**Background**

A firm hires out observation aircraft, with a crew of two, to fire, border and survey services. They work from fields and tracks, with no runway and no launcher. Units go from customer to customer, are handled by many crews and land hard. The firm needs an unarmed, unmanned, electric fixed-wing aircraft that is launched by hand and carries a steerable camera.

**Goals**

- Carry a 1 kg payload, the camera equipment.
- Fly for 90 minutes at 60 km/h, drawing 215 W in cruise.
- Look from just above the horizon ahead to straight down, and out to both sides, turning at 60 degrees a second or more.
- Send video and take commands at 10 km in line of sight.
- Be ready to fly within 15 minutes of unpacking, with hand tools.
- Let the crew change batteries, propellers and whatever touches the ground in the field.
- Let anyone see at a glance that the propellers can't start.

**Constraints**

- Take-off mass 8.5 kg.
- Span at most 4 m; no packed piece longer than 1.4 m.
- Flight loads of 4 g. Landings on grass at 5 g, with half that load sideways when the aircraft drifts.
- Outdoor use in dust, dew and strong sun.
- The battery supply is 22.2 V, to suit the firm's chargers.
- The firm's zoom camera is given: 64 x 42 x 42 mm, 140 g, 12 V, with two M3 threads 20 mm apart underneath.
- 80 aircraft a year.
- A middle-priced product: cost matters, but less than keeping aircraft on hire. Processes and suppliers are open.

**Design reasoning**

**What launch, flight and landing ask**

At 8.5 kg and 4 g the wing lifts 334 N. At 5 g a landing gives 417 N, or 208 N a side if two points touch. I take 220 N upward and 110 N sideways at each.

**1. Two hulls, so that the camera has the middle**

A single fuselage with a propeller in front spoils the camera's view ahead. With the propeller behind, it turns near the launching hands. I use two slim hulls, 640 mm apart, each with a motor in front. The crew grips them under the wing, 400 mm behind the blades. Each hull's pack and motor, about 1.4 kg, also sit out on the wing and relieve its bending.

Each hull runs into a boom, and a tailplane joins the two fins. Its underside lies about 35 mm above the propeller discs. Unequal thrust steers in yaw, which saves two rudders and their servos. The price is no yaw control with the motors stopped. That stays open: if glide tests show that the ailerons can't hold a heading, the fins need rudders.

**2. The pod goes above the wing**

The pod is 174 mm across. Hung under the wing it would reach below the keels, which end 167 mm under the chord plane, and would land first. On a pylon it stays clear, and the camera, 138 mm ahead of the leading edge, sees down past the wing. The hulls do hide a band to each side, from about 25 to 43 degrees below the horizon.

**3. A wing that packs**

The span is 3.6 m, in a 1,270 mm centre panel and two 1,165 mm outer panels. The area is about 0.81 m2.

- **Spar:** two carbon strips, 12 x 1.5 mm, lie 27.5 mm apart between centres. With all the mass in the middle, half the lift acts at 0.85 m: 167 N x 0.85 m = 142 N m, or 287 MPa in the strips. Pultruded carbon carries that: it takes about 1,000 MPa in compression.
- **Skins:** bare 0.4 mm polycarbonate would buckle, so 3 mm foam and carbon cloth line it. A solid foam core would have to be hollowed for servos and leads.
- **Joints:** an outer panel lifts 102 N at 0.55 m, which I round up to 60 N m. A 20 x 18 mm bar of 7075 enters 150 mm each side. At its slots it sees 79 MPa from bending and about as much from shear, against a yield near 500. Two 5 mm pins fix the angle, and a latch bar with one field screw stops the panel sliding off.

**4. Propellers that survive a belly landing**

The blades reach 215 mm from the shaft, but the keels reach only 120 mm below it. In a level landing, fixed blades that stop upright would need keels 95 mm deeper. So the blades fold on 3 mm bolts when the controller brakes the motor.

Each motor gives 0.6 N m at 7,000 rpm, 440 W, against roughly 100 W in cruise. The 36 A limit gives 36 x 0.027 = 0.97 N m, above the 0.9 N m peak.

**5. Keels that take the knocks**

Each nylon keel has a 70 x 9 mm tongue in a box in the nose, and two M3 screws. Sideways, 110 N x 56 mm on the tongue, less its two screw holes, gives 7 MPa. A worn keel is changed with one key.

The aircraft also rests on the lower rear corners of its fins, and the fins are bonded to the booms. So each corner is a nylon heel of its own, 10 mm deep, under two M3 screws that take the same key. Their heads lie 4 mm inside it, clear of the wear. A heel is changed before it has worn 2 mm, since the fin's own edge ahead of it is only 2.3 mm off the ground.

The side load also tries to roll the hull off the wing: 110 N x 168 mm = 18 N m. Two M5 bolts side by side, 44 mm apart, take it as 420 N; the grip of their inserts in the nylon must be tested. One bolt behind completes the joint.

The booms are 50 x 0.6 mm aluminium tube. Half of an assumed 40 N tail load at 700 mm gives 14 N m, or 12 MPa. The thin wall dents if dropped on a stone; its lighter successor needs a wall or sleeve that doesn't.

**6. Batteries by the nose**

Two 22.2 V, 8.5 Ah packs hold 377 Wh. They lie under the wing's leading edge, close ahead of the balance point. Two screws free a nose, which comes 130 mm forward on coiled leads so that a hand can reach the plugs. A thumb screw then frees the battery tray.

A red safety plug on each nose is the master switch. With both out, nothing past their sockets is live. Each socket is on the outer side of its nose, so that no hand reaches between the propellers. Either nose would fit either hull and turn its socket inward, so noses and hulls must be marked L or R.

From the far side the pod would hide an empty socket. So two flags come with each aircraft: a blind plug for the socket, with an upright rod. The pod's top is 306 mm above the sockets, and the red cloth hangs between 330 and 400 mm above them. Where a flag is missing, the aircraft counts as live.

**7. Steering the camera and the surfaces**

The pod's whole nose rolls and the camera tilts inside it, so one window serves every direction. Neither axis turns endlessly, so the leads pass through an 11 mm bore in the roll shaft without slip rings.

| Axis | Needed | Available |
|---|---|---|
| Roll | spring 0.13 N m, plus imbalance, friction and leads | 0.06 x 5 = 0.3 N m; 0.25 rated |
| Tilt | spring 0.05 N m, plus imbalance, friction and leads | the same |
| Each aileron | about 0.24 N m at 90 km/h (hinge coefficient 0.3 assumed) | 0.5 N m |
| Elevator | about 0.17 N m, likewise | 0.5 N m |

The springs hold the gears on one flank, so backlash doesn't shake the picture. Roll runs in two 17 x 26 mm bearings 14 mm apart, tilt in one 5 x 11 mm bearing each side.

**Making 80 a year**

- Wing, tail, hull and barrel skins: vacuum-formed polycarbonate. The tools are cheap, and spare shells can lie in stock.
- Plain ribs, webs and flat frames: laser-cut plywood. The wing's ribs and spar webs slot into each other.
- Saddles, keels, fins, heels, root ribs, hatches and rings: sintered nylon, which needs no moulds for this many shapes.
- Ailerons and elevator: cedar strip, sawn and drilled.
- Joiners, propeller yokes and gimbal arms: milled aluminium. Shaft, housing and motor mounts are turned.
- Bought: motors, controllers, packs, servos, blades, gear motors, radio, bearings, carbon strip, foam and fasteners.

**Leads**

In the wing, most power and signal leads run behind the spar, through the ribs' openings. Round plugs mate by themselves as wing, hulls, tail and pod go together. The elevator's lead runs in the right boom.

**Order of assembly**

1. Bond strip and lining into each wing panel's lower skin, add ribs and webs, pull the leads, and close with the upper strip, lining and skin.
2. Fit surfaces, then servos on their hatches.
3. Bond the hulls round their frames, add the booms, and screw the heels to the fins.
4. Fit motors, controllers and propellers to the noses; slide in the packs.
5. Build the gimbal on its bulkhead and slide it into the barrel with the avionics tray.
6. Bolt both hulls to the centre wing and slide on the noses. Then bond the fins to the booms while they are screwed to the tailplane, so that they line up.

In the field, 16 screws and two keys (2.5 and 4 mm) join the large pieces. Last, the flags come out and the safety plugs go in.

**Check against the brief**

- **Payload 1 kg:** to be tested in flight, since the aircraft is over its mass. At 5 g its 49 N passes through two pegs, each with an M4 screw, and four M4 screws under the pylon.
- **Mass 8.5 kg:** missed. I estimate 9.55 kg. Laminated shells and carbon booms would be lighter, but I chose formed, sintered and drawn parts that need less laying-up by hand. That choice must be reversed: 1.05 kg has to come off, plus what the larger wing for the launch adds. By area and wall the polycarbonate shells weigh about 1.3 kg and the booms 0.4 kg, and over 60% of that is too much to hope for, so the sintered parts must get lighter too and the whole saving must be worked out.
- **215 W:** to be tested. With a glide ratio of 12 and 65% drive efficiency assumed, 7.8 N x 16.7 m/s / 0.65 = 200 W, plus 15 W for electronics. Nothing is left over, so the larger wing's drag must be worked out before its size is fixed.
- **90 minutes:** to be tested. It takes 322 of 377 Wh; the rest is about two minutes at full power. Climb and the charge left to spare the packs must fit in that, so their size needs an energy budget first.
- **Hand launch:** to be tested. Stall is near 45 km/h at 9.55 kg (lift coefficient 1.2 assumed), so a throw needs full power and some headwind. Crews can't wait for wind, so the wing must grow, within the 4 m span and 1.4 m a piece; throws with a dummy must show by how much, and whether the motors can start after release.
- **Span and packing:** met as drawn, at 3.6 m and 1.27 m, with the noses off and the joining bars drawn out.
- **Camera view:** met upward ahead for the line of sight, at 10 degrees. Straight down is just missed: in cruise the wing flies about 4 degrees nose up (lift coefficient 0.68), so the tilt's 90 degrees must grow by as much. In a wide picture the turning blades may show at the sides. Partly missed to the sides: the roll travels 90 degrees each way, but the hulls hide the bands named above. Will the buyer accept turning the aircraft to see into them?
- **Camera speed:** met on the motor's rating: 100 rpm / 5 = 120 degrees a second unloaded, 100 in use and still 80 at the rated 0.25 N m.
- **4 g and 5 g:** to be tested. At 9.55 kg the worked flight stresses rise by 12%, and 220 N a keel is only 4.7 g. Until the mass is down, each keel must be tested at 234 N upward and 117 N sideways. A longer wing also bends its spar and joining bars more, so both need new sums.
- **10 km:** to be tested; both antennas stand on top of the pod. The link budget must be worked out beforehand.
- **15 minutes:** to be tested.
- **Field changes:** met for packs, blades, keels and the fins' heels.
- **Visible isolation:** missed as drawn, until the model has the two flags, which fill the empty sockets and show over the pod from either side.
- **Supply and camera fit:** met by two 22.2 V packs, a 42.4 mm cradle for the 42 mm camera and two M3 screws 20 mm apart. The 12 V for the camera, radio and gear motors isn't in the model yet: the power board gives 7.4 and 5 V, and needs a third output.
- **Dust, dew and sun:** to be tested. The roll joint has a 1 mm labyrinth, not a seal.
- **Tail in the pod's wake:** to be tested; the tailplane's middle lies behind the pod.
- **Cost:** not costed.

The model below has neither the saving in mass nor the larger wing yet, and can't be released before both are in. It also lacks the 12 V output, the tilt's extra travel, the L and R marks and the two flags, which stay on the ground. These must be added too.

design.py (build123d, millimetres) builds the pieces and their assembly, and ends with product, the parts list, where each made piece names the folder of its shop programs. Its other words: bodies: what moves as one, the first standing still; joins: how the copies of a body hold; joints: a tree, each at 0 in the pose drawn; stops: copies that meet at the end of a range; loops: pins that close a linkage; couples: gears, screws, belts and cables; springs: their two ends; cables: drawn only; order: each copy with the way it comes from, and how far; show: about six seconds of the product at work; yearly: how many are made in a year; spec: the ratings, loads, sizes and flows of such a product; drives: what moves each axis; tools: tool points with their payload; balances: it walks, flies, swims or balances. Part 1 of 5:

FILE: design.py
"""Hand-launched twin-boom observation aircraft with two folding propellers and a steerable camera pod.

Airframe coordinates: x forward from the wing's leading edge, y to the left tip, z up from the chord plane.
"""
import math
from functools import cache

from build123d import *


# ---------------------------------------------------------------- sizes: wing
HALF_SPAN, SEAM_Y, DIHEDRAL = 1800, 635, 1.5
ROOT_CHORD, TIP_CHORD, TIP_SWEEP, TIP_LENGTH = 250, 175, 25, 60
WING_THICK, WING_CAMBER, EDGE = 0.12, 0.03, 1.6  # of the chord; trailing edge in mm
SKIN = 0.4
LINING, TAIL_LINING, LINING_NOSE = 3, 1.5, 0.04  # the sandwich's foam and inner cloth; share of the chord that it fills at the nose
GLUE, FREE_GLUE, SKIN_GAP = 0.1, 0.18, 0.3  # bond line; the same on the free side and rims of a formed skin; room left outside it
PRESS, PRINT_PLAY, PAIR_PLAY = 0.01, 0.35, 0.5  # interference of a bearing's seat; play in a sintered seat; play between two sintered or formed faces
POST_PLAY = 0.7  # round the posts of saddle and pylon, which enter the wing several at once
FLANGE, RIB_PLUG = 2, 6  # root rib: outside the skins, and between them
SPAR_X, CAP_W, CAP_T, PLY, REAR_PLY = -75, 12, 1.5, 3, 4
CENTRE_RIB_Y, OUTER_RIB_Y = (105, 210, 390, 470), (165, 290, 455, 620, 780, 940)
RIB_RIM, RIB_POST_X, WEB_HOLE_Y, WEB_HOLE = 2.5, -132, 30, (13, 8)
SADDLE_RIB_T, PYLON_RIB_T, WEB_LAP, RIB_WAY_X = 14, 9, 12, (-48, -131)  # thicknesses; lap on the spar webs; holes for leads
JOINER_W, JOINER_H, JOINER_ARM, JOINER_Z, JOINER_PLAY = 20, 18, 150, 7, 0.4
JOINER_SLOT, JOINER_SLOT_Y = (28, 12), (22, 57, 92, 127)
PIN_D, PIN_L, PIN_XZ = 5, 30, ((-25, 3), (-176, 5))  # incidence pins
LATCH_X, LATCH_Z, LATCH, LATCH_SCREW_Y, LATCH_SEAT_Z = -100, 2, (10, 60, 4), 22, -3.5
JOINT_PLUG_XZ = (-140, 6.5)
PLUG_D, PLUG_L, SOCKET_L = 12, 12, 10  # 12-pole round connector at each field joint
COMPASS_COVER, COMPASS_AT = (-65, -565, 76, 100), (-44, -565)  # x, y, along the chord, along the span
PLUG_COVER, PLUG_COVER_AT, COVER_HOLE, COVER_FLOOR = (-102, 66, 60, 98), (-112, 80), 25, 16
POWER_PANEL, POWER_BAY = (-94, 0, 98, 162), (-112, 0, 56, 156)
POWER_BOARD, POWER_BOARD_Z, POWER_HOLES = (46, 112), -1.5, (38, 104)
RANGER_Y, RANGER_Z = 66, -4  # landing height sensor
PROBE_D, PROBE_OUT, PROBE_HEAD, PROBE_IN, HOSE_D, HOSE_PITCH = 4, 70, (-26, -16), 33, 3.5, 4  # pitot-static probe and its hoses
HATCH_T, HATCH_SCREW_IN = 1.2, 5
HATCH_SEAT, HATCH_PLAY = 6.4, 0.6  # the frame's recess for a boss; play round each boss, screw and head

# ---------------------------------------------------------------- sizes: control surfaces and tail
FLAP_CHORD, FLAP_T, FLAP_NOSE = 50, 12.4, 2.6  # hinge to trailing edge; thickness; hinge to front face
AILERON_START, AILERON_L, AILERON_HINGE_Z, AILERON_DROOP = 270, 830, 4.3, 5
AILERON_UP, AILERON_DOWN, AILERON_POSE = 20, 12, (0, 15)  # left, right
ELEVATOR_L, ELEVATOR_THROW = 598, 20
HINGE_FROM_END, HINGE_LEG_D, HINGE_KNUCKLE, HINGE_LEG = 50, 3, 4.6, 18
HINGE_BLOCK = (12, 24, 6)
AILERON_LINK, ELEVATOR_LINK, LINK_L, ARM_L, HORN_T = -286, 14, 60, 15, 2  # link planes from mid-surface; servo axis to hinge
HORN_PEG_X, HORN_PEG_D = (-8, -16), 3
CLEVIS_L, CLEVIS_THREAD, CLEVIS_PIN, PUSHROD_D = 18, 7, 1.6, 2.5
SERVO_X, SERVO_Y, SERVO_T, SERVO_TAB_Y, SERVO_SCREW_X = (-22, 8), (-36, -4), 10, -13, (-25.5, 11.5)
AILERON_BAY, ELEVATOR_BAY = (55, -17, 74, 76), (53, -17, 58, 70)  # from the hinge, in the link plane
TAIL_X, TAIL_Z, TAIL_CHORD, TAIL_THICK, TAIL_HALF, TAIL_TIP = -950, 213, 155, 0.115, 300, 42
TAIL_RIB_Y, TAIL_TUBE_X, TAIL_TUBE_D, TAIL_TUBE_END = (75, 185), -14, 6, 326
TAIL_SCREW_X, TAIL_PLUG_X, TAIL_DOWEL_X = -24, -46, -70
FIN_REAR, FIN_TOP, FIN_T, FIN_WALL, FIN_RIB_Z = -1060, 203, 18, 0.9, (10, 100)
FIN_ROWS = ((-109, -950), (-66, -926), (-58, -930), (-48, -934), (-30, -937), (FIN_TOP, TAIL_X))  # z, leading edge
FIN_CONE = ((-925, 25, -111, -61), (-950, 23, -110, -62), (-985, 15, -107, -66), (-1025, 3.5, -98, -76))
HEEL_FRONT, HEEL_SEAT_Z, HEEL_SCREW_X, HEEL_GRIP = -1010, -99, (-1036, -1018), 3  # the piece of a fin that wears on the ground

# ---------------------------------------------------------------- sizes: fuselages
BOOM_Y, BOOM_Z, BOOM_D, BOOM_WALL = 320, -86, 50, 0.6
BOOM_FRONT, BOOM_REAR, BOOM_SOCKET_L, FIN_SPIGOT = -160, -925, 45, 35  # ends
BOOM_KEY = 8  # half-round notch under each end of a boom
HULL, SHELL = 0.8, 1.2
SEAM_TAPE_W, SEAM_TAPE_T, LINER = 20, 0.25, 1.2  # glass tape inside the hulls' seams; wall of the ring in a nose's mouth
NOSE_SEAM, SHAFT_Z, MOUNT_X = 25, -47, 412
# Rows of a body: x, half width, bottom, top.
MID_ROWS = ((-290, 27, -113, -59), (-232, 29, -113, -51), (-200, 32, -113, -32), (-170, 38, -113, -5), (-140, 45, -113, 1),
            (-90, 54, -112, 3), (-35, 58.5, -112.5, 5), (NOSE_SEAM, 60, -113, 7))
NOSE_ROWS = ((NOSE_SEAM + 0.4, 60, -113, 7), (100, 60, -113, 7), (180, 59, -111, 7), (250, 54, -104, 4), (310, 47, -95, -1),
             (360, 39.5, -86.5, -7.5), (402.8, 30.5, -77.5, -16.5))
SPIGOT_R, SPIGOT_Z, SPIGOT_L, NOSE_SCREW_X, NOSE_SCREW_SEAT, NOSE_CUP = 57.6, -53, 58, 73, 60.1, 14
WING_BOLT_X, WING_BOLT_Y, SADDLE_Z, BOLT_SEAT_Z = (-28, -148), 22, 1, 8  # two bolts in front and one behind
SADDLE_X, SADDLE_PLUG_X, SADDLE_PLUG_Z, SADDLE_BEAM_W, SADDLE_BEAM_Z = (-178, 8), -112, -3, 12, -23
FRAME_X, SADDLE_SKIRT_Z = (-104, -16), -18
FRONT_FRAME_T, FRAME_PLAY, FRAME_WAY, FRAME_WAY_Z = 4, 3, (8, 4), -24  # plywood; room beside and above the pack; slot for the leads
OUTLET_X, OUTLET = -40, (32, 5)
SCOOP_X, SCOOP_TOP, SCOOP_W, SCOOP_FOOT = (188, 262), 23, 40, (78, -18)
INLET, INLET_R = ((346, 37.5, -40), (368, 34.5, -40)), 7  # tail and head of the blister over the motor's air inlet
KEEL_ROWS = ((-167, 204, 24, 9), (-102, 228, 186, 13))  # z, nose, chord, thickness
KEEL_TONGUE_X, KEEL_TONGUE_T, KEEL_SEAT_Z, KEEL_SCREW_X, KEEL_SHOE_X = (134, 204), 9, -95, (144, 194), (117, 221)
KEEL_RING = (181, 4, 88, -47)  # x, width, bore, height of the bore
PACK, PACK_X, PACK_PLUG_Z, PACK_STOP, PACK_PLAY = (160, 56, 56), -16, 38, (14, 30, 14), 1
POWER_PINS, NOSE_PINS, PLUG_GRIP, NOSE_PLUG_X, NOSE_PLUG_TURN, FUSE = (16, 7.6), (12, 5), 7, 79, 30, (24, 14, 9)  # XT60 and MR30 contact blocks
TRAY_X, TRAY_W, TRAY_Z, TRAY_SCREW_Z, TRAY_POST, STRAP_X, STRAP_W = (-112, 82), 72, -88, -98, 8, (-66, 50), 16
ESC, ESC_AT, ESC_LEAD_Z, SAFETY_AT, FUSE_AT = (70, 32, 12), (225, 0, -52), 5, (130, 60.5, -53), (130, 45, -62)
DOME_X, DOME_D, DOME_TOP, DOME_DECK, DOME_CABLE, DOME_BLEND = -196, 76, 106, 24, (-178, 16), 8

# ---------------------------------------------------------------- sizes: propellers, z along the shaft from the mount's face
MOUNT_FACE, MOUNT_CONE, MOUNT_SKIRT, MOUNT_L, MOUNT_BORE, MOUNT_EYE = 3, (26, 30.5, 9), 45, 13, 41, 12
MOUNT_PCD, MOUNT_SEAT, MOUNT_SLOT, FIREWALL_L = 53, 5.5, (-18, 16, 18, 5), 14  # four M2.5; slot for the leads: x, length, width, floor
MOTOR_D, MOTOR_L, MOTOR_SHAFT, MOTOR_PCD, MOUNT_VENT, MOUNT_VENT_PCD = 42, 58, 5, 25, 6, 34  # four M3 on 25
POWER_LEAD, DUCT_X, DUCT_W, BULLET, PHASE_Y = 4, 340, 19, (3.5, 7, 5.5, 12), (-8, 0, 8)  # bullet plug: pin and sleeve, across and long
YOKE_Z, YOKE_T, YOKE_W, HINGE_R, ROOT_W, ROOT_R, BLADE_PIN, BLADE_BOLT_L = 13, 10, 16, 25, 8, 4.5, 3, 21
SPINNER_D, SPINNER_L, SPINNER_VENT_Z = 49, 43, 33
ADAPTER_END, COLLET_TAPER, PROP_WASHER, PROP_NUT = 30, 10, 1.6, 6.8
PROP_PITCH, BLADE_CRANK, PROP_POSE = 254, 3, (8, 4)  # 17 x 10 inch; offset that lets a blade fold past the mount; left, right
BLADE_ROWS = ((9, 7.5, 5.5), (22, 21, 5.5), (45, 38, 4.6), (75, 39, 4), (110, 37, 3.2), (145, 33, 2.5), (175, 27, 1.8), (190, 19, 1.2))  # y, chord, thickness
BLADE_OPEN, BLADE_FOLD = -6.8, 77  # against the yoke's shoulder; lying along the nose

# ---------------------------------------------------------------- sizes: pod, x as on the airframe, y and z from its axis
POD_Z, POD_R, POD_REAR, POD_DOME, POD_KNUCKLE = 165, 87, -366, 62, 50
BAND_X, BAND_GAP, COLLAR_W, COLLAR_R, COLLAR_SPIGOT = -25, 5, 12, 88, 12
PYLON_NOSE, PYLON_CHORD, PYLON_T = -42, 196, 36
PYLON_SCREW_X, PYLON_SCREW_Y, PYLON_PLUG_X, PYLON_PLUG_Z, PYLON_FOOT_Z, PYLON_SEAT_Z = (-58, -158), 8, -112, 27, 10, 2
PEG_X, PEG_D, PEG_Z, PEG_SCREW, POD_PLUG = (-82, -142), 16, 59, (14, 67), (-109, 72)  # screw: y, z; plug: x, z
POD_FRAME_X, POD_FRAME_R, POD_VENT_X = (-190, -280), 76, (-232, -244, -256, -268)
ANTENNA_X, ANTENNA_Z, JACK_PANEL, JACK_L, ELBOW = (-258, -118), 90, 2.5, 12, (13, 18)  # whip and stub antennas; the stub's elbow, ahead and up
COWL_X, WINDOW_LEAN, WINDOW_AT, WINDOW_R, WINDOW_RISE, WINDOW_T, TAPE_T = 108, 31, 46, 67, 36, 1, 2
ROLL_RANGE, TILT_UP, TILT_DOWN, TILT_POSE = 90, 10, 90, 20
TILT_X = 138  # ahead of the cowl's centre: straight down, the lens looks 25 degrees clear of the window's rim and needs 16
ROLL_STOP, TILT_STOP_R, TILT_STOP_D, TILT_STOP_ANGLES = 100, 16.5, 5, (64, -144)  # the encoders are homed on stops a few degrees past the ranges
BULKHEAD_X, NOSE_PLATE_X, LABYRINTH_R, LABYRINTH_GAP = (-37, -34), (-18, -16), 80, 1
POD_RIB = (2, 10)  # thickness and depth
BULKHEAD_HUB, GUSSET_R = (4, 25), 68  # wall and depth of the ring round the roll housing; the ribs fall from it as far as this radius
# A spring on each axis keeps gearbox and mesh on one flank, so that the motor's encoder reads the camera's true angle.
ROLL_WIRE, ROLL_COIL_X, TANG_HOLE, TANG_AT = 1.2, (-59, -44), 1.3, (9, -5)  # r and z in the nut; 10 turns, wound one more: 0.08 to 0.13 N m
TILT_SPRING_D, TILT_WIRE, TILT_SPRING_Y, TILT_ANCHOR, SPRING_PEG = 5, 0.5, -42, (62, 10), 3  # 2.2 to 4.3 N: 0.03 to 0.05 N m
GYRO, GYRO_AT = (14, 14, 4), (-10, -14)  # under the cradle
MODULE, WHEEL_TEETH, PINION_TEETH, BACKLASH, WHEEL_W, PINION_W = 1, 90, 18, 0.15, 4, 5
WHEEL_BORE, WHEEL_PCD, PINION_HUB, PINION_OFF = 19.5, 30, 10, 6.5
GEAR_MOTOR, GEAR_MOTOR_SHAFT, GEAR_MOTOR_BOSS, GEAR_MOTOR_HOLES = (16, 42), 3, 6, 11
ROLL_BEARING, TILT_BEARING = (17, 26, 5), (5, 11, 5)  # 6803 and 685
HOUSING_X, HOUSING_D, HOUSING_FLANGE, HOUSING_PCD, SPACER_L = -35.5, 31, 46, 38.5, 14
ROLL_FLANGE_X, ROLL_FLANGE_D, ROLL_BORE, ROLL_THREAD = -26, 40, 11, 16
ARM_Y, ARM_T, ARM_LENGTH, ARM_ROOT_W, ARM_END_R, ARM_SCREW_Z = 31, 6, 110, 30, 9, 9
CAMERA, CAMERA_SCREW_X, CRADLE_Y, CRADLE_FLOOR = (64, 42, 42), (-14, 6), 26, -23.5
SHELF_X, SHELF_W, SHELF_Z, SHELF_T, SHELF_LIP, SHELF_SCREW = (-288, -39), 96, -62, 1, (50, 13), (16, -70)  # avionics tray
CAMERA_BOARD, CAMERA_BOARD_X, FLIGHT_BOARD, FLIGHT_BOARD_X, BOARD_T, BOARD_LIFT, BOARD_HOLE_IN = (46, 76), -74, (62, 62), -152, 1.6, 8, 4
DAMPER_H, DAMPER_THREAD = 12, 4.5
RADIO, RADIO_X, RADIO_HOLES = (76, 54, 16), -238, (66, 44)
# Where each lead meets its board, from the board's middle
POWER_PLUGS = {"left fuselage": (0, 51), "right fuselage": (0, -51), "left aileron": (-12, 42), "right aileron": (-12, -43), "pylon": (0, 12.5),
               "receiver": (-15, -35), "compass": (15, -35), "height": (12, 42), "airspeed": (10, 28)}
FLIGHT_PLUGS = {"pylon": (25, 0), "radio": (-26, 0), "camera board": (12, 26)}
CAMERA_PLUGS = {"flight board": (-17, 22), "roll": (0, -32), "tilt": (-17, -14), "camera": (-17, 4), "gyro": (18, 6)}

YOKE_TOP = YOKE_Z + YOKE_T / 2
PLUG_BORE, BOOM_SPIGOT = PLUG_D + PRINT_PLAY, BOOM_D - 2 * BOOM_WALL - PRINT_PLAY
OUTER_SPAN = HALF_SPAN - SEAM_Y
OUTER_END = OUTER_SPAN - TIP_LENGTH
WING_BOLT_SPOTS = [*((WING_BOLT_X[0], y) for y in (WING_BOLT_Y, -WING_BOLT_Y)), (WING_BOLT_X[1], 0)]
SPIGOT_END, MOUNT_SHOULDER = NOSE_SEAM + SPIGOT_L, MOUNT_X - MOUNT_CONE[2]
CENTRE_DISTANCE = MODULE * (WHEEL_TEETH + PINION_TEETH) / 2
SIDES = (1, -1)  # left, right
CUT = Mode.SUBTRACT
ALONG_X, ALONG_Y = Rot(0, 90, 0), Rot(-90, 0, 0)
ON_END = (Align.CENTER, Align.CENTER, Align.MIN)


# ---------------------------------------------------------------- shapes that many pieces use
def block(xs, ys, zs):
    """A box between two values on each axis."""
    (x0, x1), (y0, y1), (z0, z1) = sorted(xs), sorted(ys), sorted(zs)
    return Solid.make_box(x1 - x0, y1 - y0, z1 - z0, Plane((x0, y0, z0)))


def rod(d, start, end):
    """A cylinder from one point to another."""
    run = Vector(end) - Vector(start)
    return Solid.make_cylinder(d / 2, run.length, Plane(start, z_dir=run))


def post(d, x, y, z0, z1):
    return rod(d, (x, y, z0), (x, y, z1))


def around(half, middle=0):
    return (middle - half, middle + half)


def aim(point, way):
    """The place of a fastener whose head looks along way."""
    return Location(Plane(point, z_dir=way))


def circle_of(pcd, count, start=0):
    return [Rot(0, 0, start + 360 * k / count) * Pos(pcd / 2, 0) for k in range(count)]


def corners(length, width):
    return [(i * length / 2, j * width / 2) for i in SIDES for j in SIDES]


def turned(profile):
    """A solid of revolution about z from (radius, z) corners."""
    with BuildPart() as piece:
        with BuildSketch(Plane.XZ):
            with BuildLine():
                Polyline(*profile, close=True)
            make_face()
        revolve(axis=Axis.Z)
    return piece.part


def countersink(d):
    """The room of an ISO 10642 head and its shank, in the screw's place."""
    head = 1.12 * d + 0.05
    return turned([(0, 4), (head, 4), (head, 0), (0.55 * d, 0.55 * d - head), (0.55 * d, -4 * d), (0, -4 * d)])


def outline(patch, grow=0, frame=Location()):
    """A rounded rectangle (x, y, length, width) in plan."""
    x, y, length, width = patch
    with BuildSketch() as plan:
        with Locations((x, y)):
            RectangleRounded(length + 2 * grow, width + 2 * grow, 4 + grow)
    return (Pos(0, 0, -frame.position.Z) * frame * plan.sketch).face()


def prism(face):
    return Solid.extrude(Pos(0, 0, -40) * face, (0, 0, 80))


def girth(rows, x, wall=0):
    """Half width, bottom and top of a smooth body at x, or of the room inside its wall."""
    rates = [[(q - p) / (b[0] - a[0]) for p, q in zip(a[1:], b[1:])] for a, b in zip(rows, rows[1:])]
    slopes = [rates[0], *([2 * p * q / (p + q) if p * q > 0 else 0 for p, q in zip(a, b)] for a, b in zip(rates, rates[1:])), rates[-1]]
    k = min(max(sum(row[0] <= x for row in rows) - 1, 0), len(rows) - 2)
    h = rows[k + 1][0] - rows[k][0]
    t, sizes = (x - rows[k][0]) / h, []
    for a, b, p, q, way in zip(rows[k][1:], rows[k + 1][1:], slopes[k], slopes[k + 1], (-1, 1, -1)):
        size = (1 + 2 * t) * (1 - t) ** 2 * a + t * (1 - t) ** 2 * h * p + t * t * (3 - 2 * t) * b + t * t * (t - 1) * h * q
        slope = 6 * t * (t - 1) * (a - b) / h + (1 - t) * (1 - 3 * t) * p + t * (3 * t - 2) * q
        sizes.append(size + way * wall * math.hypot(1, slope))
    return sizes


@cache
def body(rows, wall=0, past=1):
    """A smooth body along x through elliptic rows, which runs so many sections past its ends; with wall, the room inside it."""
    start, length = rows[0][0], rows[-1][0] - rows[0][0]
    count, wires = round(length / 12), []
    for x in (start + length * i / count for i in range(-past, count + 1 + past)):
        half, low, high = girth(rows, x, wall)
        turns = [k * math.pi / 12 for k in range(-6, 18)]
        points = [(x, half * math.sin(a), (low + high) / 2 - (high - low) / 2 * math.cos(a)) for a in turns]
        wires.append(Wire([Edge.make_spline(points, periodic=True, parameters=list(range(25)))]))
    return Solid.make_loft(wires)


def half_shell(outside, inside, ends, holes, openings=()):
    """The left half of a formed hull, drilled (diameter, start, end) and routed from the side."""
    with BuildPart() as piece:
        add(outside)
        add(block(ends, (FREE_GLUE / 2, 100), (-200, 200)), mode=Mode.INTERSECT)
        add(inside, mode=CUT)
        add([rod(*bore) for bore in holes] + [Solid.extrude(face, (0, 100, 0)) for face in openings], mode=CUT)
    return piece.part


def side_opening(x, z, length, height, radius):
    with BuildSketch(Plane.XZ) as plan:
        with Locations((x, z)):
            RectangleRounded(length, height, radius)
    return plan.sketch.face()


class Foil:
    """A straight-tapered panel of four-digit aerofoils: chord toward -x, span along y. side is 1 above and -1 below; inset is measured inward."""

    def __init__(self, chord, thick, camber=0, taper=0, sweep=0, edge=EDGE, lining=LINING):
        self.inner = SKIN + lining + 2 * GLUE  # the inset of what is bonded inside the sandwich
        self.root, self.thick, self.camber, self.taper, self.sweep, self.edge = chord, thick, camber, taper, sweep, edge

    def chord(self, y):
        return self.root - self.taper * y

    def nose(self, y):
        return -self.sweep * y

    def hinge(self, y):
        return self.nose(y) - self.chord(y) + FLAP_CHORD

    def web(self, y):
        """The front face of the rear web."""
        return self.hinge(y) + FLAP_NOSE + REAR_PLY

    def point(self, u, y, side, inset=0):
        def bare(u):
            half = 5 * self.thick * (0.2969 * u ** 0.5 - 0.126 * u - 0.3516 * u ** 2 + 0.2843 * u ** 3 - 0.1036 * u ** 4)  # NACA law
            mean = self.camber * (1 - ((u - 0.4) / (0.4 if u < 0.4 else 0.6)) ** 2)
            return self.nose(y) - self.chord(y) * u, self.chord(y) * (mean + side * half) + side * u * self.edge / 2

        (x, z), (x1, z1) = bare(u), bare(u + 1e-9)
        run = math.hypot(x1 - x, z1 - z)
        return Vector(x - side * inset * (z1 - z) / run, y, z + side * inset * (x1 - x) / run)

    def z(self, x, y, side, inset=0):
        low, high = 0.001, 1
        for _ in range(22):
            u = (low + high) / 2
            low, high = (u, high) if self.point(u, y, side, inset).X > x else (low, u)
        return self.point(u, y, side, inset).Z

    def points(self, y, side, inset=0, first=0, last=1):
        return [self.point(first + (last - first) * (1 - math.cos(k * math.pi / 40)), y, side, inset) for k in range(21)]

    @staticmethod
    def wire(*curves):
        """Curves through lists of points, each joined to the next by a line."""
        edges = []
        for curve, following in zip(curves, curves[1:] + curves[:1]):
            if len(curve) > 1:
                edges.append(Edge.make_spline(curve, parameters=list(range(len(curve)))))
            edges.append(Edge.make_line(curve[-1], following[0]))
        return Wire(edges)

    def section(self, y, inset=0, last=1):
        return self.wire(self.points(y, -1, inset, last=last)[:0:-1] + self.points(y, 1, inset, last=last))

    def solid(self, y0, y1, inset=0, last=1):
        return Solid.make_loft([self.section(y, inset, last) for y in (y0, y1)], ruled=True)

    def cell(self, y, inset):
        """The room inside the sandwich, from its blunt nose to past the rear web."""
        return self.wire(self.points(y, -1, inset, LINING_NOSE, 0.82)[::-1], self.points(y, 1, inset, LINING_NOSE, 0.82))

    def room(self, y0, y1, inset):
        return Solid.make_loft([self.cell(y, inset) for y in (y0, y1)], ruled=True)

    def half(self, y0, y1, side, inset=0, skirt=1):
        """What lies between one surface and the chord plane, with a drafted skirt beyond that plane."""
        wires = []
        for y in (y0, y1):
            curve = self.points(y, side, inset, last=1 - inset / self.chord(y))
            wires.append(self.wire(curve, [Vector(curve[-1].X - skirt / 10, y, -side * skirt)], [Vector(curve[0].X + skirt / 10, y, -side * skirt)]))
        return Solid.make_loft(wires, ruled=True)

    def layer(self, face, side, outer, inner):
        """The plate between two insets of one surface, inside a face in plan."""
        box = face.bounding_box()
        wires = [self.wire(self.points(y, side, outer, 0.06, 0.97), self.points(y, side, inner, 0.06, 0.97)[::-1]) for y in (box.min.Y - 1, box.max.Y + 1)]
        return Solid.make_loft(wires, ruled=True) & prism(face)

    def cap(self, y, side):
        """The height of a spar cap's outer face."""
        return side * min(side * self.z(x, y, side, SKIN + GLUE) for x in around(CAP_W / 2, SPAR_X))

    def under_cap(self, y, side):
        return self.cap(y, side) - side * (CAP_T + GLUE)


CENTRE = Foil(ROOT_CHORD, WING_THICK, WING_CAMBER)
OUTER = Foil(ROOT_CHORD, WING_THICK, WING_CAMBER, (ROOT_CHORD - TIP_CHORD) / OUTER_SPAN, TIP_SWEEP / OUTER_SPAN)
TAIL = Foil(TAIL_CHORD, TAIL_THICK, lining=TAIL_LINING)
HINGE_SWEEP = math.degrees(math.atan(OUTER.taper - OUTER.sweep))
SKIN_START = FLANGE + 2 * GLUE  # from the seam
SPAR_END = OUTER_END - RIB_PLUG - 1
SLEEVE_END = JOINER_ARM + 2.5


def upright(z, nose, chord, thickness, inset=0, last=1):
    """A level symmetric aerofoil, for fins, keels and the pylon."""
    return Pos(nose, 0, z) * Rot(90, 0, 0) * Foil(chord, thickness / chord).section(0, inset, last)


def aileron_axis(side=1):
    """The middle of an aileron's hinge line in its panel, y along the line."""
    y = (AILERON_START + OUTER_END) / 2
    return Pos(OUTER.hinge(y), side * y, AILERON_HINGE_Z) * Rot(0, 0, -side * HINGE_SWEEP)


AILERON_LINK_AT = aileron_axis() * Pos(0, AILERON_LINK, 0)
ELEVATOR_AXIS = Pos(TAIL.hinge(0), 0, 0)
ELEVATOR_LINK_AT = ELEVATOR_AXIS * Pos(0, ELEVATOR_LINK, 0)


def hinge_stations(length):
    return (HINGE_FROM_END - length / 2, 0, length / 2 - HINGE_FROM_END)


# ---------------------------------------------------------------- skins
def skin_openings(foil, side):
    """What the router takes out of a skin, as faces in plan: the cove of the control surface, and a bay."""
    if foil is TAIL:
        cove = outline((0.3 - FLAP_CHORD, 0, 2 * FLAP_CHORD, 2 * TAIL_HALF + 20), frame=ELEVATOR_AXIS)
        return [cove] + [outline(ELEVATOR_BAY, frame=ELEVATOR_LINK_AT)] * (side < 0)
    if foil is OUTER:
        cove = outline((0.3 - FLAP_CHORD, 10, 2 * FLAP_CHORD, OUTER_END - AILERON_START + 20), frame=aileron_axis())
        return [cove] + [outline(AILERON_BAY, frame=AILERON_LINK_AT)] * (side < 0)
    return [outline(POWER_BAY)] * (side < 0)


def skin_holes(foil, side):
    """Diameter, x and y of the holes that are drilled in a skin."""
    if foil is not CENTRE:
        return [(10, LATCH_X, LATCH_SCREW_Y)] * (foil is OUTER and side < 0)
    holes = [(PROBE_D + 1, 0.3, 0), *((10, x, y) for x in PYLON_SCREW_X for y in around(PYLON_SCREW_Y)), *((13, x, y + j * BOOM_Y) for x, y in WING_BOLT_SPOTS for j in SIDES)]
    if side > 0:
        return holes + [(PLUG_D + 5, PYLON_PLUG_X, 0), (COVER_HOLE, *COMPASS_AT), (8, DOME_CABLE[0], DOME_CABLE[1] - BOOM_Y)]
    return holes + [(d, x, j * y) for d, x, y in ((PLUG_D + 1, SADDLE_PLUG_X, BOOM_Y), (10, LATCH_X, SEAM_Y - LATCH_SCREW_Y)) for j in SIDES]


SKIN_SPAN = {CENTRE: around(SEAM_Y - SKIN_START), OUTER: (SKIN_START, OUTER_END - 2 * GLUE), TAIL: around(TAIL_HALF - 2 * GLUE)}


@cache
def skin(foil, side):
    y0, y1 = SKIN_SPAN[foil]
    with BuildPart() as piece:
        add(foil.half(y0, y1, side))
        add(foil.half(y0 - 1, y1 + 1, side, SKIN, skirt=3), mode=CUT)
        split(bisect_by=Plane.XY.offset(side * FREE_GLUE / 2), keep=Keep.TOP if side > 0 else Keep.BOTTOM)
        add([prism(face) for face in skin_openings(foil, side)] + [post(d, x, y, -40, 40) for d, x, y in skin_holes(foil, side)], mode=CUT)
    return piece.part


def other_hand(shape):
    with BuildPart() as piece:
        add(shape)
        mirror(about=Plane.XZ, mode=Mode.REPLACE)
    return piece.part


def make_centre_upper_skin():
    return skin(CENTRE, 1)


def make_centre_lower_skin():
    return skin(CENTRE, -1)


def make_left_upper_skin():
    return skin(OUTER, 1)


def make_left_lower_skin():
    return skin(OUTER, -1)


def make_right_upper_skin():
    with BuildPart() as piece:
        add(skin(OUTER, 1))
        add(post(COVER_HOLE, *PLUG_COVER_AT, 0, 40), mode=CUT)
    return other_hand(piece.part)


def make_right_lower_skin():
    return other_hand(skin(OUTER, -1))


def make_tail_upper_skin():
    return skin(TAIL, 1)


def make_tail_lower_skin():
    return skin(TAIL, -1)


# ---------------------------------------------------------------- linings of the skins
# Sheet foam and carbon cloth on the bias, cut from stock and bagged into the formed skins, make each skin a sandwich. It buckles at 15 N/mm, against
# 5 N/mm from 4 g and 40 K of sun together, and the cloth gives the centre panel a torsional stiffness of 400 N m2. The nose lining laps the leading edge's seam.
LINING_SPAN = {CENTRE: around(SEAM_Y - FLANGE - RIB_PLUG - GLUE), OUTER: (FLANGE + RIB_PLUG + GLUE, OUTER_END - RIB_PLUG - GLUE), TAIL: around(TAIL_HALF - RIB_PLUG - GLUE)}


def lining_cuts(foil):
    """Room for the spar, the root fittings and the hatch's frame, and the skins' holes."""
    bay, rim, frame = {CENTRE: (POWER_BAY, 2.4, Location()), OUTER: (AILERON_BAY, 4, AILERON_LINK_AT), TAIL: (ELEVATOR_BAY, 4, ELEVATOR_LINK_AT)}[foil]
    cuts = [Pos(0, 0, -40 + 4 * (foil is not TAIL)) * prism(outline(bay, rim + 1, frame))]
    if foil is TAIL:
        return cuts
    cuts += [block(around(CAP_W / 2 + GLUE, SPAR_X), around(HALF_SPAN), (-40, 40))]
    for seam, j in ((SEAM_Y, -1), (-SEAM_Y, 1)) if foil is CENTRE else ((0, 1),):
        cuts += [block(around(JOINER_W / 2 + 2, SPAR_X), (seam, seam + j * (SLEEVE_END + 0.5)), (-40, 40)), block((SPAR_X, LATCH_X - LATCH[0] / 2 - 2), (seam, seam + j * (LATCH[1] / 2 + 3)), (-40, 4))]
    cuts += [post(d, x, y, *sorted((4, side * 40))) for side in SIDES for d, x, y in skin_holes(foil, side) if x < 0 and x != LATCH_X]
    return cuts + [block((1, -12), around(PROBE_D / 2 + GLUE), (-PROBE_D / 2 - GLUE, 6.2))] * (foil is CENTRE)


@cache
def linings(foil):
    """The spar parts a wing's lining in a nose, an upper and a lower piece."""
    y0, y1 = LINING_SPAN[foil]
    with BuildPart() as piece:
        add(foil.solid(y0, y1, SKIN + GLUE, 0.79))
        add(foil.room(y0 - 1, y1 + 1, foil.inner - GLUE), mode=CUT)
        split(bisect_by=Plane((foil.web(0) + 2 * GLUE, 0, 0), z_dir=(1, foil.sweep - foil.taper, 0)))
        for cut in lining_cuts(foil):
            add(cut, mode=CUT)
    nose, *rear = piece.solids().sort_by(Axis.X, reverse=True)
    return [nose, *sorted(rear, key=lambda solid: -solid.center().Z)]


def make_lining(foil, k):
    with BuildPart() as piece:
        add(linings(foil)[k])
    return piece.part


def make_right_lining(k):
    with BuildPart() as piece:
        add(linings(OUTER)[k])
        add(post(COVER_HOLE, *PLUG_COVER_AT, 4, 40), mode=CUT)
    return other_hand(piece.part)


# ---------------------------------------------------------------- ribs, spars and webs
def rib_windows(foil, y):
    """Lightening holes, which are the cable ways too, as x and z."""
    if foil is TAIL:
        spans = [(-26, -56), (-62, -84)]
    else:
        spans = [(foil.nose(y) - 24, SPAR_X + 12), (SPAR_X - 14, max(RIB_POST_X + 3, foil.web(y) + 22))]
        spans += [(RIB_POST_X - 3, foil.web(y) + 16)] * (foil.web(y) < RIB_POST_X - 38)
    rim = foil.inner + RIB_RIM
    with BuildSketch() as windows:
        for front, rear in spans:
            with BuildLine():
                Polyline(*[(x, foil.z(x, y, side, rim)) for x, side in ((front, 1), (rear, 1), (rear, -1), (front, -1))], close=True)
            make_face()
        fillet(windows.vertices(), 1.5)
    return windows.sketch


@cache
def rib_outline(foil, y):
    """A rib between the linings, from the nose to the rear web, as x and z."""
    y = y + PLY / 2
    with BuildSketch() as plan:
        add(Face(Rot(-90, 0, 0) * Pos(0, -y, 0) * foil.cell(y, foil.inner)))
        split(bisect_by=Plane.YZ.offset(foil.web(y) + GLUE))
        if foil is TAIL:
            with Locations((TAIL_TUBE_X, 0)):
                Circle(TAIL_TUBE_D / 2 + GLUE, mode=CUT)
        else:
            with Locations((SPAR_X, JOINER_Z + 15)):
                Rectangle(PLY + 2 * GLUE, 30, mode=CUT)
        add(rib_windows(foil, y), mode=CUT)
    return plan.sketch


def root_outline(foil, y):
    """The plug of a root rib, between the skins and notched for the caps, as x and z."""
    y = y + PLY / 2
    with BuildSketch() as plan:
        add(Face(Rot(-90, 0, 0) * Pos(0, -y, 0) * foil.section(y, SKIN + GLUE, 0.9)))
        split(bisect_by=Plane.YZ.offset(foil.web(y) + GLUE))
        with Locations(*[(SPAR_X, foil.under_cap(y, side) + side * 3) for side in SIDES]):
            Rectangle(CAP_W + 2 * GLUE, 6, mode=CUT)
    return plan.sketch


def plate(sketch, plane, thickness):
    """A flat piece, centred on its plane."""
    with BuildPart() as piece:
        with BuildSketch(plane):
            add(sketch)
        extrude(amount=thickness / 2, both=True)
    return piece.part


@cache
def make_centre_rib():
    return plate(rib_outline(CENTRE, 0), Plane.XZ, PLY)


@cache
def outer_rib(y):
    return plate(rib_outline(OUTER, y), Plane.XZ, PLY)


def make_rib_a():
    return outer_rib(OUTER_RIB_Y[0])


def make_rib_b():
    return outer_rib(OUTER_RIB_Y[1])


def make_rib_c():
    return outer_rib(OUTER_RIB_Y[2])


def make_rib_d():
    return outer_rib(OUTER_RIB_Y[3])


def make_rib_e():
    return outer_rib(OUTER_RIB_Y[4])


def make_rib_f():
    return outer_rib(OUTER_RIB_Y[5])


@cache
def make_tail_rib():
    return plate(rib_outline(TAIL, 0), Plane.XZ, PLY)


COVE_RIB_Y = AILERON_START - 4


@cache
def make_cove_rib():
    """Closes the wing at the aileron's inner end."""
    y = COVE_RIB_Y + PLY / 2
    front, rear = OUTER.hinge(y) + FLAP_NOSE - 0.3, OUTER.hinge(y) - FLAP_CHORD + 6
    with BuildSketch() as plan:
        Polygon(*[(x, OUTER.z(x, y, side, SKIN + GLUE)) for x, side in ((front, 1), (rear, 1), (rear, -1), (front, -1))], align=None)
    return plate(plan.sketch, Plane.XZ, PLY)


def spar_web(foil, y0, y1, ribs, holes=()):
    """Stands between the caps, slotted from below for the ribs."""
    with BuildSketch() as plan:
        Polygon(*[(y, foil.under_cap(y, side)) for y, side in ((y0, -1), (y1, -1), (y1, 1), (y0, 1))], align=None)
        for y in ribs:
            with Locations((y, JOINER_Z + GLUE - 15)):
                Rectangle((PLY if y else PYLON_RIB_T) + 2 * GLUE, 30, mode=CUT)
        for y in holes:
            with Locations((y, JOINER_Z)):
                SlotOverall(*WEB_HOLE, mode=CUT)
    return plate(plan.sketch, Plane.YZ, PLY)


def make_centre_spar_web():
    """From one saddle rib to the other."""
    ribs = [0, *(j * y for y in CENTRE_RIB_Y if y < BOOM_Y for j in SIDES)]
    return spar_web(CENTRE, *around(BOOM_Y - SADDLE_RIB_T / 2 - GLUE), ribs, around(WEB_HOLE_Y))


@cache
def make_end_spar_web():
    """From a saddle rib to the joiner's sleeve."""
    return spar_web(CENTRE, BOOM_Y + SADDLE_RIB_T / 2 + GLUE, SEAM_Y - SLEEVE_END - GLUE, [y for y in CENTRE_RIB_Y if y > BOOM_Y])


@cache
def make_outer_spar_web():
    return spar_web(OUTER, SLEEVE_END + GLUE, SPAR_END, OUTER_RIB_Y)


def rear_web(foil, y0, y1, axis, hinges):
    """Closes the wing box and carries the hinges; drawn in the frame of the hinge line."""
    ends = [(y, (axis * Pos(FLAP_NOSE, y, 0)).position) for y in (y0, y1)]
    with BuildSketch() as plan:
        Polygon(*[(y, foil.z(p.X, p.Y, side, SKIN + GLUE) - p.Z) for (y, p), side in zip(ends + ends[::-1], (-1, -1, 1, 1))], align=None)
        for y in hinges:
            with Locations((y, 0)):
                Circle(HINGE_LEG_D / 2 + 0.05, mode=CUT)
    return plate(plan.sketch, Plane.YZ, REAR_PLY)


def make_centre_rear_web():
    return rear_web(CENTRE, *SKIN_SPAN[CENTRE], Pos(CENTRE.hinge(0), 0, 0), ())


@cache
def make_outer_rear_web():
    middle = aileron_axis().position.Y
    return rear_web(OUTER, FLANGE - middle, OUTER_END - middle - 0.2, aileron_axis(), hinge_stations(AILERON_L))


def make_tail_web():
    return rear_web(TAIL, *SKIN_SPAN[TAIL], ELEVATOR_AXIS, hinge_stations(ELEVATOR_L))


@cache
def make_hinge_block():
    """Bonded ahead of a rear web, so that the hinge's leg is held over its whole length."""
    with BuildPart() as piece:
        Box(*HINGE_BLOCK)
        add(rod(HINGE_LEG_D + 0.1, (-HINGE_BLOCK[0], 0, 0), (HINGE_BLOCK[0], 0, 0)), mode=CUT)
    return piece.part


@cache
def make_spar_cap(length):
    with BuildPart() as piece:
        Box(CAP_W, length, CAP_T)
    return piece.part


def make_tail_tube():
    with BuildPart() as piece:
        with BuildSketch(Plane.XZ):
            Circle(TAIL_TUBE_D / 2)
            Circle(TAIL_TUBE_D / 2 - 1, mode=CUT)
        extrude(amount=TAIL_TUBE_END, both=True)
    return piece.part


def root_rib(foil, lean):
    """Root rib and joiner sleeve of a panel that runs toward +y; pins, latch and plug lean with the seam."""
    seam = Rot(-lean, 0, 0)
    with BuildPart() as piece:
        add(Pos(0, FLANGE + RIB_PLUG / 2, 0) * plate(root_outline(foil, FLANGE + RIB_PLUG), Plane.XZ, RIB_PLUG))
        add(foil.solid(FLANGE, FLANGE + RIB_PLUG + 1, 2.4, 0.74), mode=CUT)
        add(foil.solid(-1, FLANGE))
        with BuildSketch(Plane.YZ.offset(SPAR_X)):  # sleeve, bonded between the caps
            Polygon(*[(y, foil.under_cap(y, side)) for y, side in ((1, -1), (SLEEVE_END, -1), (SLEEVE_END, 1), (1, 1))], align=None)
        extrude(amount=JOINER_W / 2 + 1.5, both=True)
        add([seam * rod(PIN_D + 3.5, (x, 1, z), (x, PIN_L / 2 + 3.5, z)) for x, z in PIN_XZ])
        add(seam * block(around(LATCH[0] / 2 + 1.5, LATCH_X), (1, LATCH[1] / 2 + 2), (LATCH_SEAT_Z, LATCH_Z + LATCH[2] + 2)))
        x, z = JOINT_PLUG_XZ
        add(seam * rod(PLUG_D + 3, (x, 1, z), (x, 8, z)))
        add(seam * rod(PLUG_BORE, (x, -2, z), (x, 14, z)), mode=CUT)
        add([seam * rod(PIN_D + (0.1 if foil is CENTRE else PRINT_PLAY), (x, -2, z), (x, PIN_L / 2 + 1.9, z)) for x, z in PIN_XZ], mode=CUT)
        add(seam * block(around(LATCH[0] / 2 + 0.2, LATCH_X), (-2, LATCH[1] / 2 + 0.5), (LATCH_Z, LATCH_Z + LATCH[2] + 0.4)), mode=CUT)
        add(seam * post(4.5, LATCH_X, LATCH_SCREW_Y, -10, 12), mode=CUT)
        add(block(around((JOINER_W + JOINER_PLAY) / 2, SPAR_X), (-2, JOINER_ARM + 0.6), around((JOINER_H + JOINER_PLAY) / 2, JOINER_Z)), mode=CUT)
        split(bisect_by=Plane((0, 0, 0), z_dir=(seam * Pos(0, 1, 0)).position))
    return piece.part


@cache
def make_right_end_rib():
    return root_rib(CENTRE, 0)


def make_left_end_rib():
    return other_hand(make_right_end_rib())


@cache
def make_left_root_rib():
    return root_rib(OUTER, DIHEDRAL)


def make_right_root_rib():
    return other_hand(make_left_root_rib())


def joiner_slots():
    return [Rot(0, 0, j * DIHEDRAL / 2) * Pos(j * y, 0) for y in JOINER_SLOT_Y for j in SIDES]


@cache
def make_joiner():
    """Kinked to the dihedral; x along the span, z along the chord."""
    rise = JOINER_ARM * math.tan(math.radians(DIHEDRAL / 2))
    spine = [(-JOINER_ARM, rise), (0, 0), (JOINER_ARM, rise)]
    with BuildPart() as piece:
        with BuildSketch() as plan:
            Polygon(*[(x, y - JOINER_H / 2) for x, y in spine], *[(x, y + JOINER_H / 2) for x, y in spine[::-1]], align=None)
            chamfer([v for v in plan.vertices() if abs(v.X) > 1], 1.5)
            with Locations(*joiner_slots()):
                SlotOverall(*JOINER_SLOT, mode=CUT)
        extrude(amount=JOINER_W / 2, both=True)
    return piece.part


@cache
def make_latch_bar():
    with BuildPart() as piece:
        with BuildSketch():
            RectangleRounded(*LATCH[:2], 3)
            with Locations((0, LATCH_SCREW_Y), (0, -LATCH_SCREW_Y)):
                Circle(2, mode=CUT)  # M4
        extrude(amount=LATCH[2])
    return piece.part


def pillars(solids):
    """Trims pillars to the room between the centre linings."""
    room = CENTRE.room(-40, 40, CENTRE.inner + 0.03)
    return [solid & room for solid in solids]


@cache
def make_saddle_rib():
    """A solid beam from a fuselage's bolts to the spar, whose webs end in its slots; the front bolts stand side by side and take the side load."""
    front, rear = WING_BOLT_X
    depth, lap = [CENTRE.under_cap(0, side) for side in SIDES], SADDLE_RIB_T / 2 + WEB_LAP
    with BuildPart() as piece:
        add(pillars([block((0, CENTRE.web(0) + GLUE), around(PLY / 2), (-12, 25)).fuse(
            block((front, rear), around(SADDLE_RIB_T / 2), (-12, 25)), block(around(5, front), around(WING_BOLT_Y), (-12, 25)),
            *(post(18, x, y, -12, 25) for x, y in WING_BOLT_SPOTS), post(2 * PLUG_D, SADDLE_PLUG_X, 0, -12, 25)).clean()]))
        add(block(around(CAP_W / 2 - 0.5, SPAR_X), around(lap), depth))
        add([block(around(PLY / 2 + GLUE, SPAR_X), (j * SADDLE_RIB_T / 2, j * 30), (-12, 25)) for j in SIDES], mode=CUT)
        for x, y in WING_BOLT_SPOTS:
            add([post(12 + POST_PLAY, x, y, -12, SADDLE_Z), post(5.5, x, y, -12, 25), post(10, x, y, BOLT_SEAT_Z, 25)], mode=CUT)
        top = SADDLE_PLUG_Z + SOCKET_L
        add([post(PLUG_BORE, SADDLE_PLUG_X, 0, -12, top + 5), rod(6, (SADDLE_PLUG_X, -20, top + 3), (SADDLE_PLUG_X, 20, top + 3))], mode=CUT)
        add([rod(5, (x, -20, JOINER_Z), (x, 20, JOINER_Z)) for x in RIB_WAY_X], mode=CUT)
    return piece.part


def make_pylon_rib():
    """Takes the pylon's four screws and arches over the power board. Its collar lifts the socket clear of the board; the probe is laid in from the left, with its hoses on."""
    front, rear = POWER_BAY[0] + POWER_BAY[2] / 2 + 2.6, POWER_BAY[0] - POWER_BAY[2] / 2 - 6
    arch, play = 10, PRINT_PLAY / 2
    with BuildPart() as piece:
        add(pillars([block((0, CENTRE.web(0) + GLUE), around(PLY / 2), (-12, 25)).fuse(
            *(block(around(6.5, x), around(PYLON_SCREW_Y + 6.5), (-12, 25)) for x in PYLON_SCREW_X), block(PYLON_SCREW_X, around(PYLON_RIB_T / 2), (-12, 25)),
            post(PLUG_D + 10, PYLON_PLUG_X, 0, arch + 3, 25), block((0, PROBE_HEAD[0]), (-HOSE_PITCH - 2.5, 1), (-12, 6))).clean()]))
        add(block(around(PLY / 2 + GLUE, SPAR_X), (-10, 10), (JOINER_Z, 25)), mode=CUT)
        add(post(PLUG_D + 4, PYLON_PLUG_X, 0, arch + 4, PYLON_PLUG_Z))
        add([block((front - 3, rear), (-10, 10), (-12, arch)), block((front, rear), (-10, 10), (-12, 1)), block(around(PLUG_D / 2 - 1, PYLON_PLUG_X), (-10, 10), (0, arch + 3))], mode=CUT)
        add([block((PROBE_HEAD[0], -48), (-10, 10), (-2.8, 8)), block((PROBE_HEAD[0] - 1, PROBE_HEAD[1] + play), (-HOSE_PITCH - play, 10), around(2.5 + play)),
             block((0, PROBE_HEAD[1]), (-PROBE_D / 2 - play, 10), (-12, PROBE_D / 2 + play)), post(PLUG_BORE, PYLON_PLUG_X, 0, 0, 30)], mode=CUT)
        for x in PYLON_SCREW_X:
            for y in around(PYLON_SCREW_Y):
                add([post(8.5, x, y, -12, PYLON_SEAT_Z), post(4.5, x, y, -12, 25), post(9 + POST_PLAY, x, y, PYLON_FOOT_Z, 25)], mode=CUT)
    return piece.part

def tip(foil, start, length, rounding, straight=0):
    """A hollow tip that rounds off the leading edge and plugs between the skins."""
    def section(f, inset=0, last=1):
        y, k = start + length * f, math.sqrt(1 - (max(f - straight, 0) / (1 - straight)) ** 2 * 0.96)
        chord = foil.chord(y) - rounding * (1 - k)
        return Pos(foil.nose(y) - rounding * (1 - k), y, 0) * Foil(chord, foil.thick * k, foil.camber).section(0, inset, last)

    with BuildPart() as piece:
        add(Solid.make_loft([section(f) for f in (0, 0.2, 0.4, 0.58, 0.73, 0.85, 0.94, 1)]))
        add(foil.solid(start - RIB_PLUG, start + 0.5, SKIN + GLUE, (foil.nose(start) - foil.web(start) - 1) / foil.chord(start)))
        add(Solid.make_loft([section(f, SHELL, 0.86) for f in (0.03, 0.2, 0.4, 0.58, 0.75)]), mode=CUT)
        add(foil.solid(start - RIB_PLUG - 1, start + 3, 1.8, 0.62), mode=CUT)
    return piece.part


@cache
def make_left_tip():
    return tip(OUTER, OUTER_END, TIP_LENGTH, 45)


def make_right_tip():
    return other_hand(make_left_tip())


@cache
def make_left_tail_tip():
    """Stands on a fin with a thumb screw, a dowel and the servo's plug; the spar tube ends in it beside the screw, and the rear web is bonded to its tongue."""
    foot = FIN_TOP - TAIL_Z
    with BuildPart() as piece:
        add(tip(TAIL, TAIL_HALF, TAIL_TIP, 14, straight=0.55))
        add(Solid.extrude(Face(Pos(0, BOOM_Y, 0) * upright(foot, -8, TAIL_X - FIN_REAR - 20, FIN_T - 2)), (0, 0, 6)))
        add([post(9, TAIL_SCREW_X, BOOM_Y, -6, 9), post(8, TAIL_DOWEL_X, BOOM_Y, -6, 3), post(PLUG_D + 3, TAIL_PLUG_X, BOOM_Y, foot + 1, -3)])
        socket = (TAIL_HALF - RIB_PLUG, TAIL_TUBE_END + 2)
        add([rod(TAIL_TUBE_D + 3, (TAIL_TUBE_X, socket[0], 0), (TAIL_TUBE_X, socket[1], 0)), block(around(1, TAIL_TUBE_X), socket, (-5.7, 5.7)),
             block((TAIL_TUBE_X, TAIL_SCREW_X), around(4, BOOM_Y), (-3, 3)), block((TAIL.web(0) + GLUE, TAIL.web(0) + 6), (TAIL_HALF - 26, TAIL_HALF + 1), (-3.5, 3.5))])
        add(rod(TAIL_TUBE_D + PRINT_PLAY, (TAIL_TUBE_X, socket[0] - 1, 0), (TAIL_TUBE_X, TAIL_TUBE_END + 0.5, 0)), mode=CUT)
        add([post(4.5, TAIL_SCREW_X, BOOM_Y, -12, 12), post(4.1, TAIL_DOWEL_X, BOOM_Y, -12, 1), post(PLUG_BORE, TAIL_PLUG_X, BOOM_Y, -12, 1)], mode=CUT)
    return piece.part


def make_right_tail_tip():
    return other_hand(make_left_tail_tip())


# ---------------------------------------------------------------- hatches and covers
def hatch_screws(foil, bay, frame=Location()):
    """Where the four screws of a hatch meet the lower surface."""
    x, y, length, width = bay
    spots = [(frame * Pos(x + i, y + j)).position for i, j in corners(length - 2 * HATCH_SCREW_IN, width - 2 * HATCH_SCREW_IN)]
    return [(p.X, p.Y, foil.z(p.X, p.Y, -1)) for p in spots]


def hatch_frame(foil, bay, frame=Location(), rim=4):
    """Bonded inside the skin: a ledge, and a boss for each screw."""
    with BuildPart() as piece:
        add(foil.layer(outline(bay, rim, frame), -1, SKIN + GLUE, 3.6))
        add([prism(outline(bay, -3, frame)), foil.layer(outline(bay, 0, frame), -1, 0, HATCH_T + 0.15)], mode=CUT)
        for x, y, z in hatch_screws(foil, bay, frame):
            add(post(8, x, y, z + 2, z + 8))
            add([post(HATCH_SEAT, x, y, z, z + 2.4), post(1.7, x, y, z, z + 9)], mode=CUT)
    return piece.part


def hatch(foil, bay, frame=Location()):
    with BuildPart() as piece:
        add(foil.layer(outline(bay, -0.4, frame), -1, 0, HATCH_T))
        for x, y, z in hatch_screws(foil, bay, frame):
            add(post(HATCH_SEAT - HATCH_PLAY, x, y, z + 0.7, z + 2.4))
            add([post(4.2 + HATCH_PLAY, x, y, z - 2, z + 0.5), post(2.2 + HATCH_PLAY, x, y, z, z + 3)], mode=CUT)
    return piece.part


def servo_hatch(foil, bay, frame):
    """Carries the servo on two posts; its arm swings in a slot."""
    servo = frame * Pos(LINK_L, 0, 0)
    with BuildPart() as piece:
        add(hatch(foil, bay, frame))
        for x in SERVO_SCREW_X:
            spot = (servo * Pos(x, SERVO_TAB_Y - 4, 0)).position
            foot = foil.z(spot.X, spot.Y, -1, 0.7) - spot.Z
            add(servo * block(around(3, x), (SERVO_TAB_Y - 8, SERVO_TAB_Y), (foot, 3.5)))
            add(servo * rod(1.7, (x, SERVO_TAB_Y - 9, 0), (x, SERVO_TAB_Y + 1, 0)), mode=CUT)
        add(servo * block((-8, 8), (-2, 2), (-20, 0)), mode=CUT)
    return piece.part


@cache
def make_left_servo_frame():
    return hatch_frame(OUTER, AILERON_BAY, AILERON_LINK_AT)


def make_right_servo_frame():
    return other_hand(make_left_servo_frame())


@cache
def make_left_servo_hatch():
    return servo_hatch(OUTER, AILERON_BAY, AILERON_LINK_AT)


def make_right_servo_hatch():
    return other_hand(make_left_servo_hatch())


def make_tail_servo_frame():
    return hatch_frame(TAIL, ELEVATOR_BAY, ELEVATOR_LINK_AT)


def make_tail_servo_hatch():
    return servo_hatch(TAIL, ELEVATOR_BAY, ELEVATOR_LINK_AT)


def make_power_frame():
    return hatch_frame(CENTRE, POWER_BAY, rim=2.4)


def make_power_hatch():
    """The dark panel under the wing: carries the power board and the height sensor."""
    x = POWER_BAY[0]
    with BuildPart() as piece:
        add(CENTRE.layer(outline(POWER_PANEL), -1, -SKIN_GAP - 1, -SKIN_GAP))
        add(CENTRE.layer(outline(POWER_BAY, -0.6), -1, -0.8, 0.3))
        add([post(5, i, j, z - 2, z + 0.5) for i, j, z in hatch_screws(CENTRE, POWER_BAY)], mode=CUT)
        add(hatch(CENTRE, POWER_BAY))
        for i, j in corners(*POWER_HOLES):
            add(post(5.5, x + i, j, CENTRE.z(x + i, 0, -1, 0.5), POWER_BOARD_Z))
            add(post(1.7, x + i, j, POWER_BOARD_Z - 5, 0), mode=CUT)
        add(block(around(7, x), around(7, RANGER_Y), (CENTRE.z(x, 0, -1, 0.6), RANGER_Z)))
        add(post(8, x, RANGER_Y, -12, 0), mode=CUT)
    return piece.part


def cover(foil, patch, hole):
    """Stuck on the upper skin with a film that peels, and located in its hole by a boss."""
    with BuildPart() as piece:
        add(foil.layer(outline(patch), 1, -SKIN_GAP - 1, -SKIN_GAP))
        add(post(COVER_HOLE - PRINT_PLAY, *hole, COVER_FLOOR, 24) - foil.layer(outline((*hole, 30, 30)), 1, -12, -SKIN_GAP - 0.5))
    return piece.part


def make_compass_cover():
    return cover(CENTRE, COMPASS_COVER, COMPASS_AT)


def make_plug_cover():
    return other_hand(cover(OUTER, PLUG_COVER, PLUG_COVER_AT))


# ---------------------------------------------------------------- control surfaces and their links
def flap_section():
    """Trailing-edge strip, as x and z from the hinge."""
    return [(-FLAP_NOSE, FLAP_T / 2), (-FLAP_CHORD, EDGE / 2), (-FLAP_CHORD, -EDGE / 2), (-FLAP_NOSE, -FLAP_T / 2)]


def flap(length, horn):
    with BuildPart() as piece:
        with BuildSketch(Plane.XZ):
            Polygon(*flap_section(), align=None)
        extrude(amount=length / 2, both=True)
        add([rod(HINGE_LEG_D + 0.1, (0, y, 0), (-HINGE_LEG - 1, y, 0)) for y in hinge_stations(length)], mode=CUT)
        add([post(HORN_PEG_D + 0.1, x, horn, -10, 10) for x in HORN_PEG_X], mode=CUT)
    return piece.part


@cache
def make_aileron():
    return flap(AILERON_L, AILERON_LINK)


def make_elevator():
    return flap(ELEVATOR_L, ELEVATOR_LINK)


@cache
def make_horn():
    def face(x):
        return -(FLAP_T - (FLAP_T - EDGE) * (-x - FLAP_NOSE) / (FLAP_CHORD - FLAP_NOSE)) / 2 - GLUE

    front, rear = HORN_PEG_X[0] + 4.5, HORN_PEG_X[1] - 4
    with BuildPart() as piece:
        with BuildSketch(Plane.XZ):
            Polygon((front, face(front)), (rear, face(rear)), (rear, face(rear) - 1.2), (front, face(front) - 1.2), align=None)
        extrude(amount=5, both=True)
        with BuildSketch(Plane.XZ):
            Polygon((front, face(front) - 1), (rear + 1, face(rear) - 0.8), (-1.6, -ARM_L - 2), (2.2, -ARM_L + 1.3), align=None)
            with Locations((0, -ARM_L)):
                Circle(2.7)
                Circle(CLEVIS_PIN / 2 + 0.05, mode=CUT)  # drilled after sintering
        extrude(amount=HORN_T / 2, both=True)
        add([post(HORN_PEG_D - 0.25, x, 0, face(x) - 0.6, -face(x) - 0.4) for x in HORN_PEG_X])
    return piece.part


@cache
def make_hinge_fork():
    with BuildPart() as piece:
        add([rod(HINGE_KNUCKLE, (0, -2.2, 0), (0, 2.2, 0)), rod(HINGE_LEG_D, (0, 0, 0), (HINGE_LEG, 0, 0))])
        add([rod(HINGE_KNUCKLE + 0.2, (0, -0.85, 0), (0, 0.85, 0))], mode=CUT)
        add(rod(1.4, (0, -2, 0), (0, 2, 0)))
    return piece.part


@cache
def make_hinge_tongue():
    with BuildPart() as piece:
        add([rod(HINGE_KNUCKLE, (0, -0.8, 0), (0, 0.8, 0)), block((-4, 0), (-0.8, 0.8), (-1.2, 1.2)), rod(HINGE_LEG_D, (-2.5, 0, 0), (-HINGE_LEG, 0, 0))])
        add(rod(1.45, (0, -2, 0), (0, 2, 0)), mode=CUT)
    return piece.part
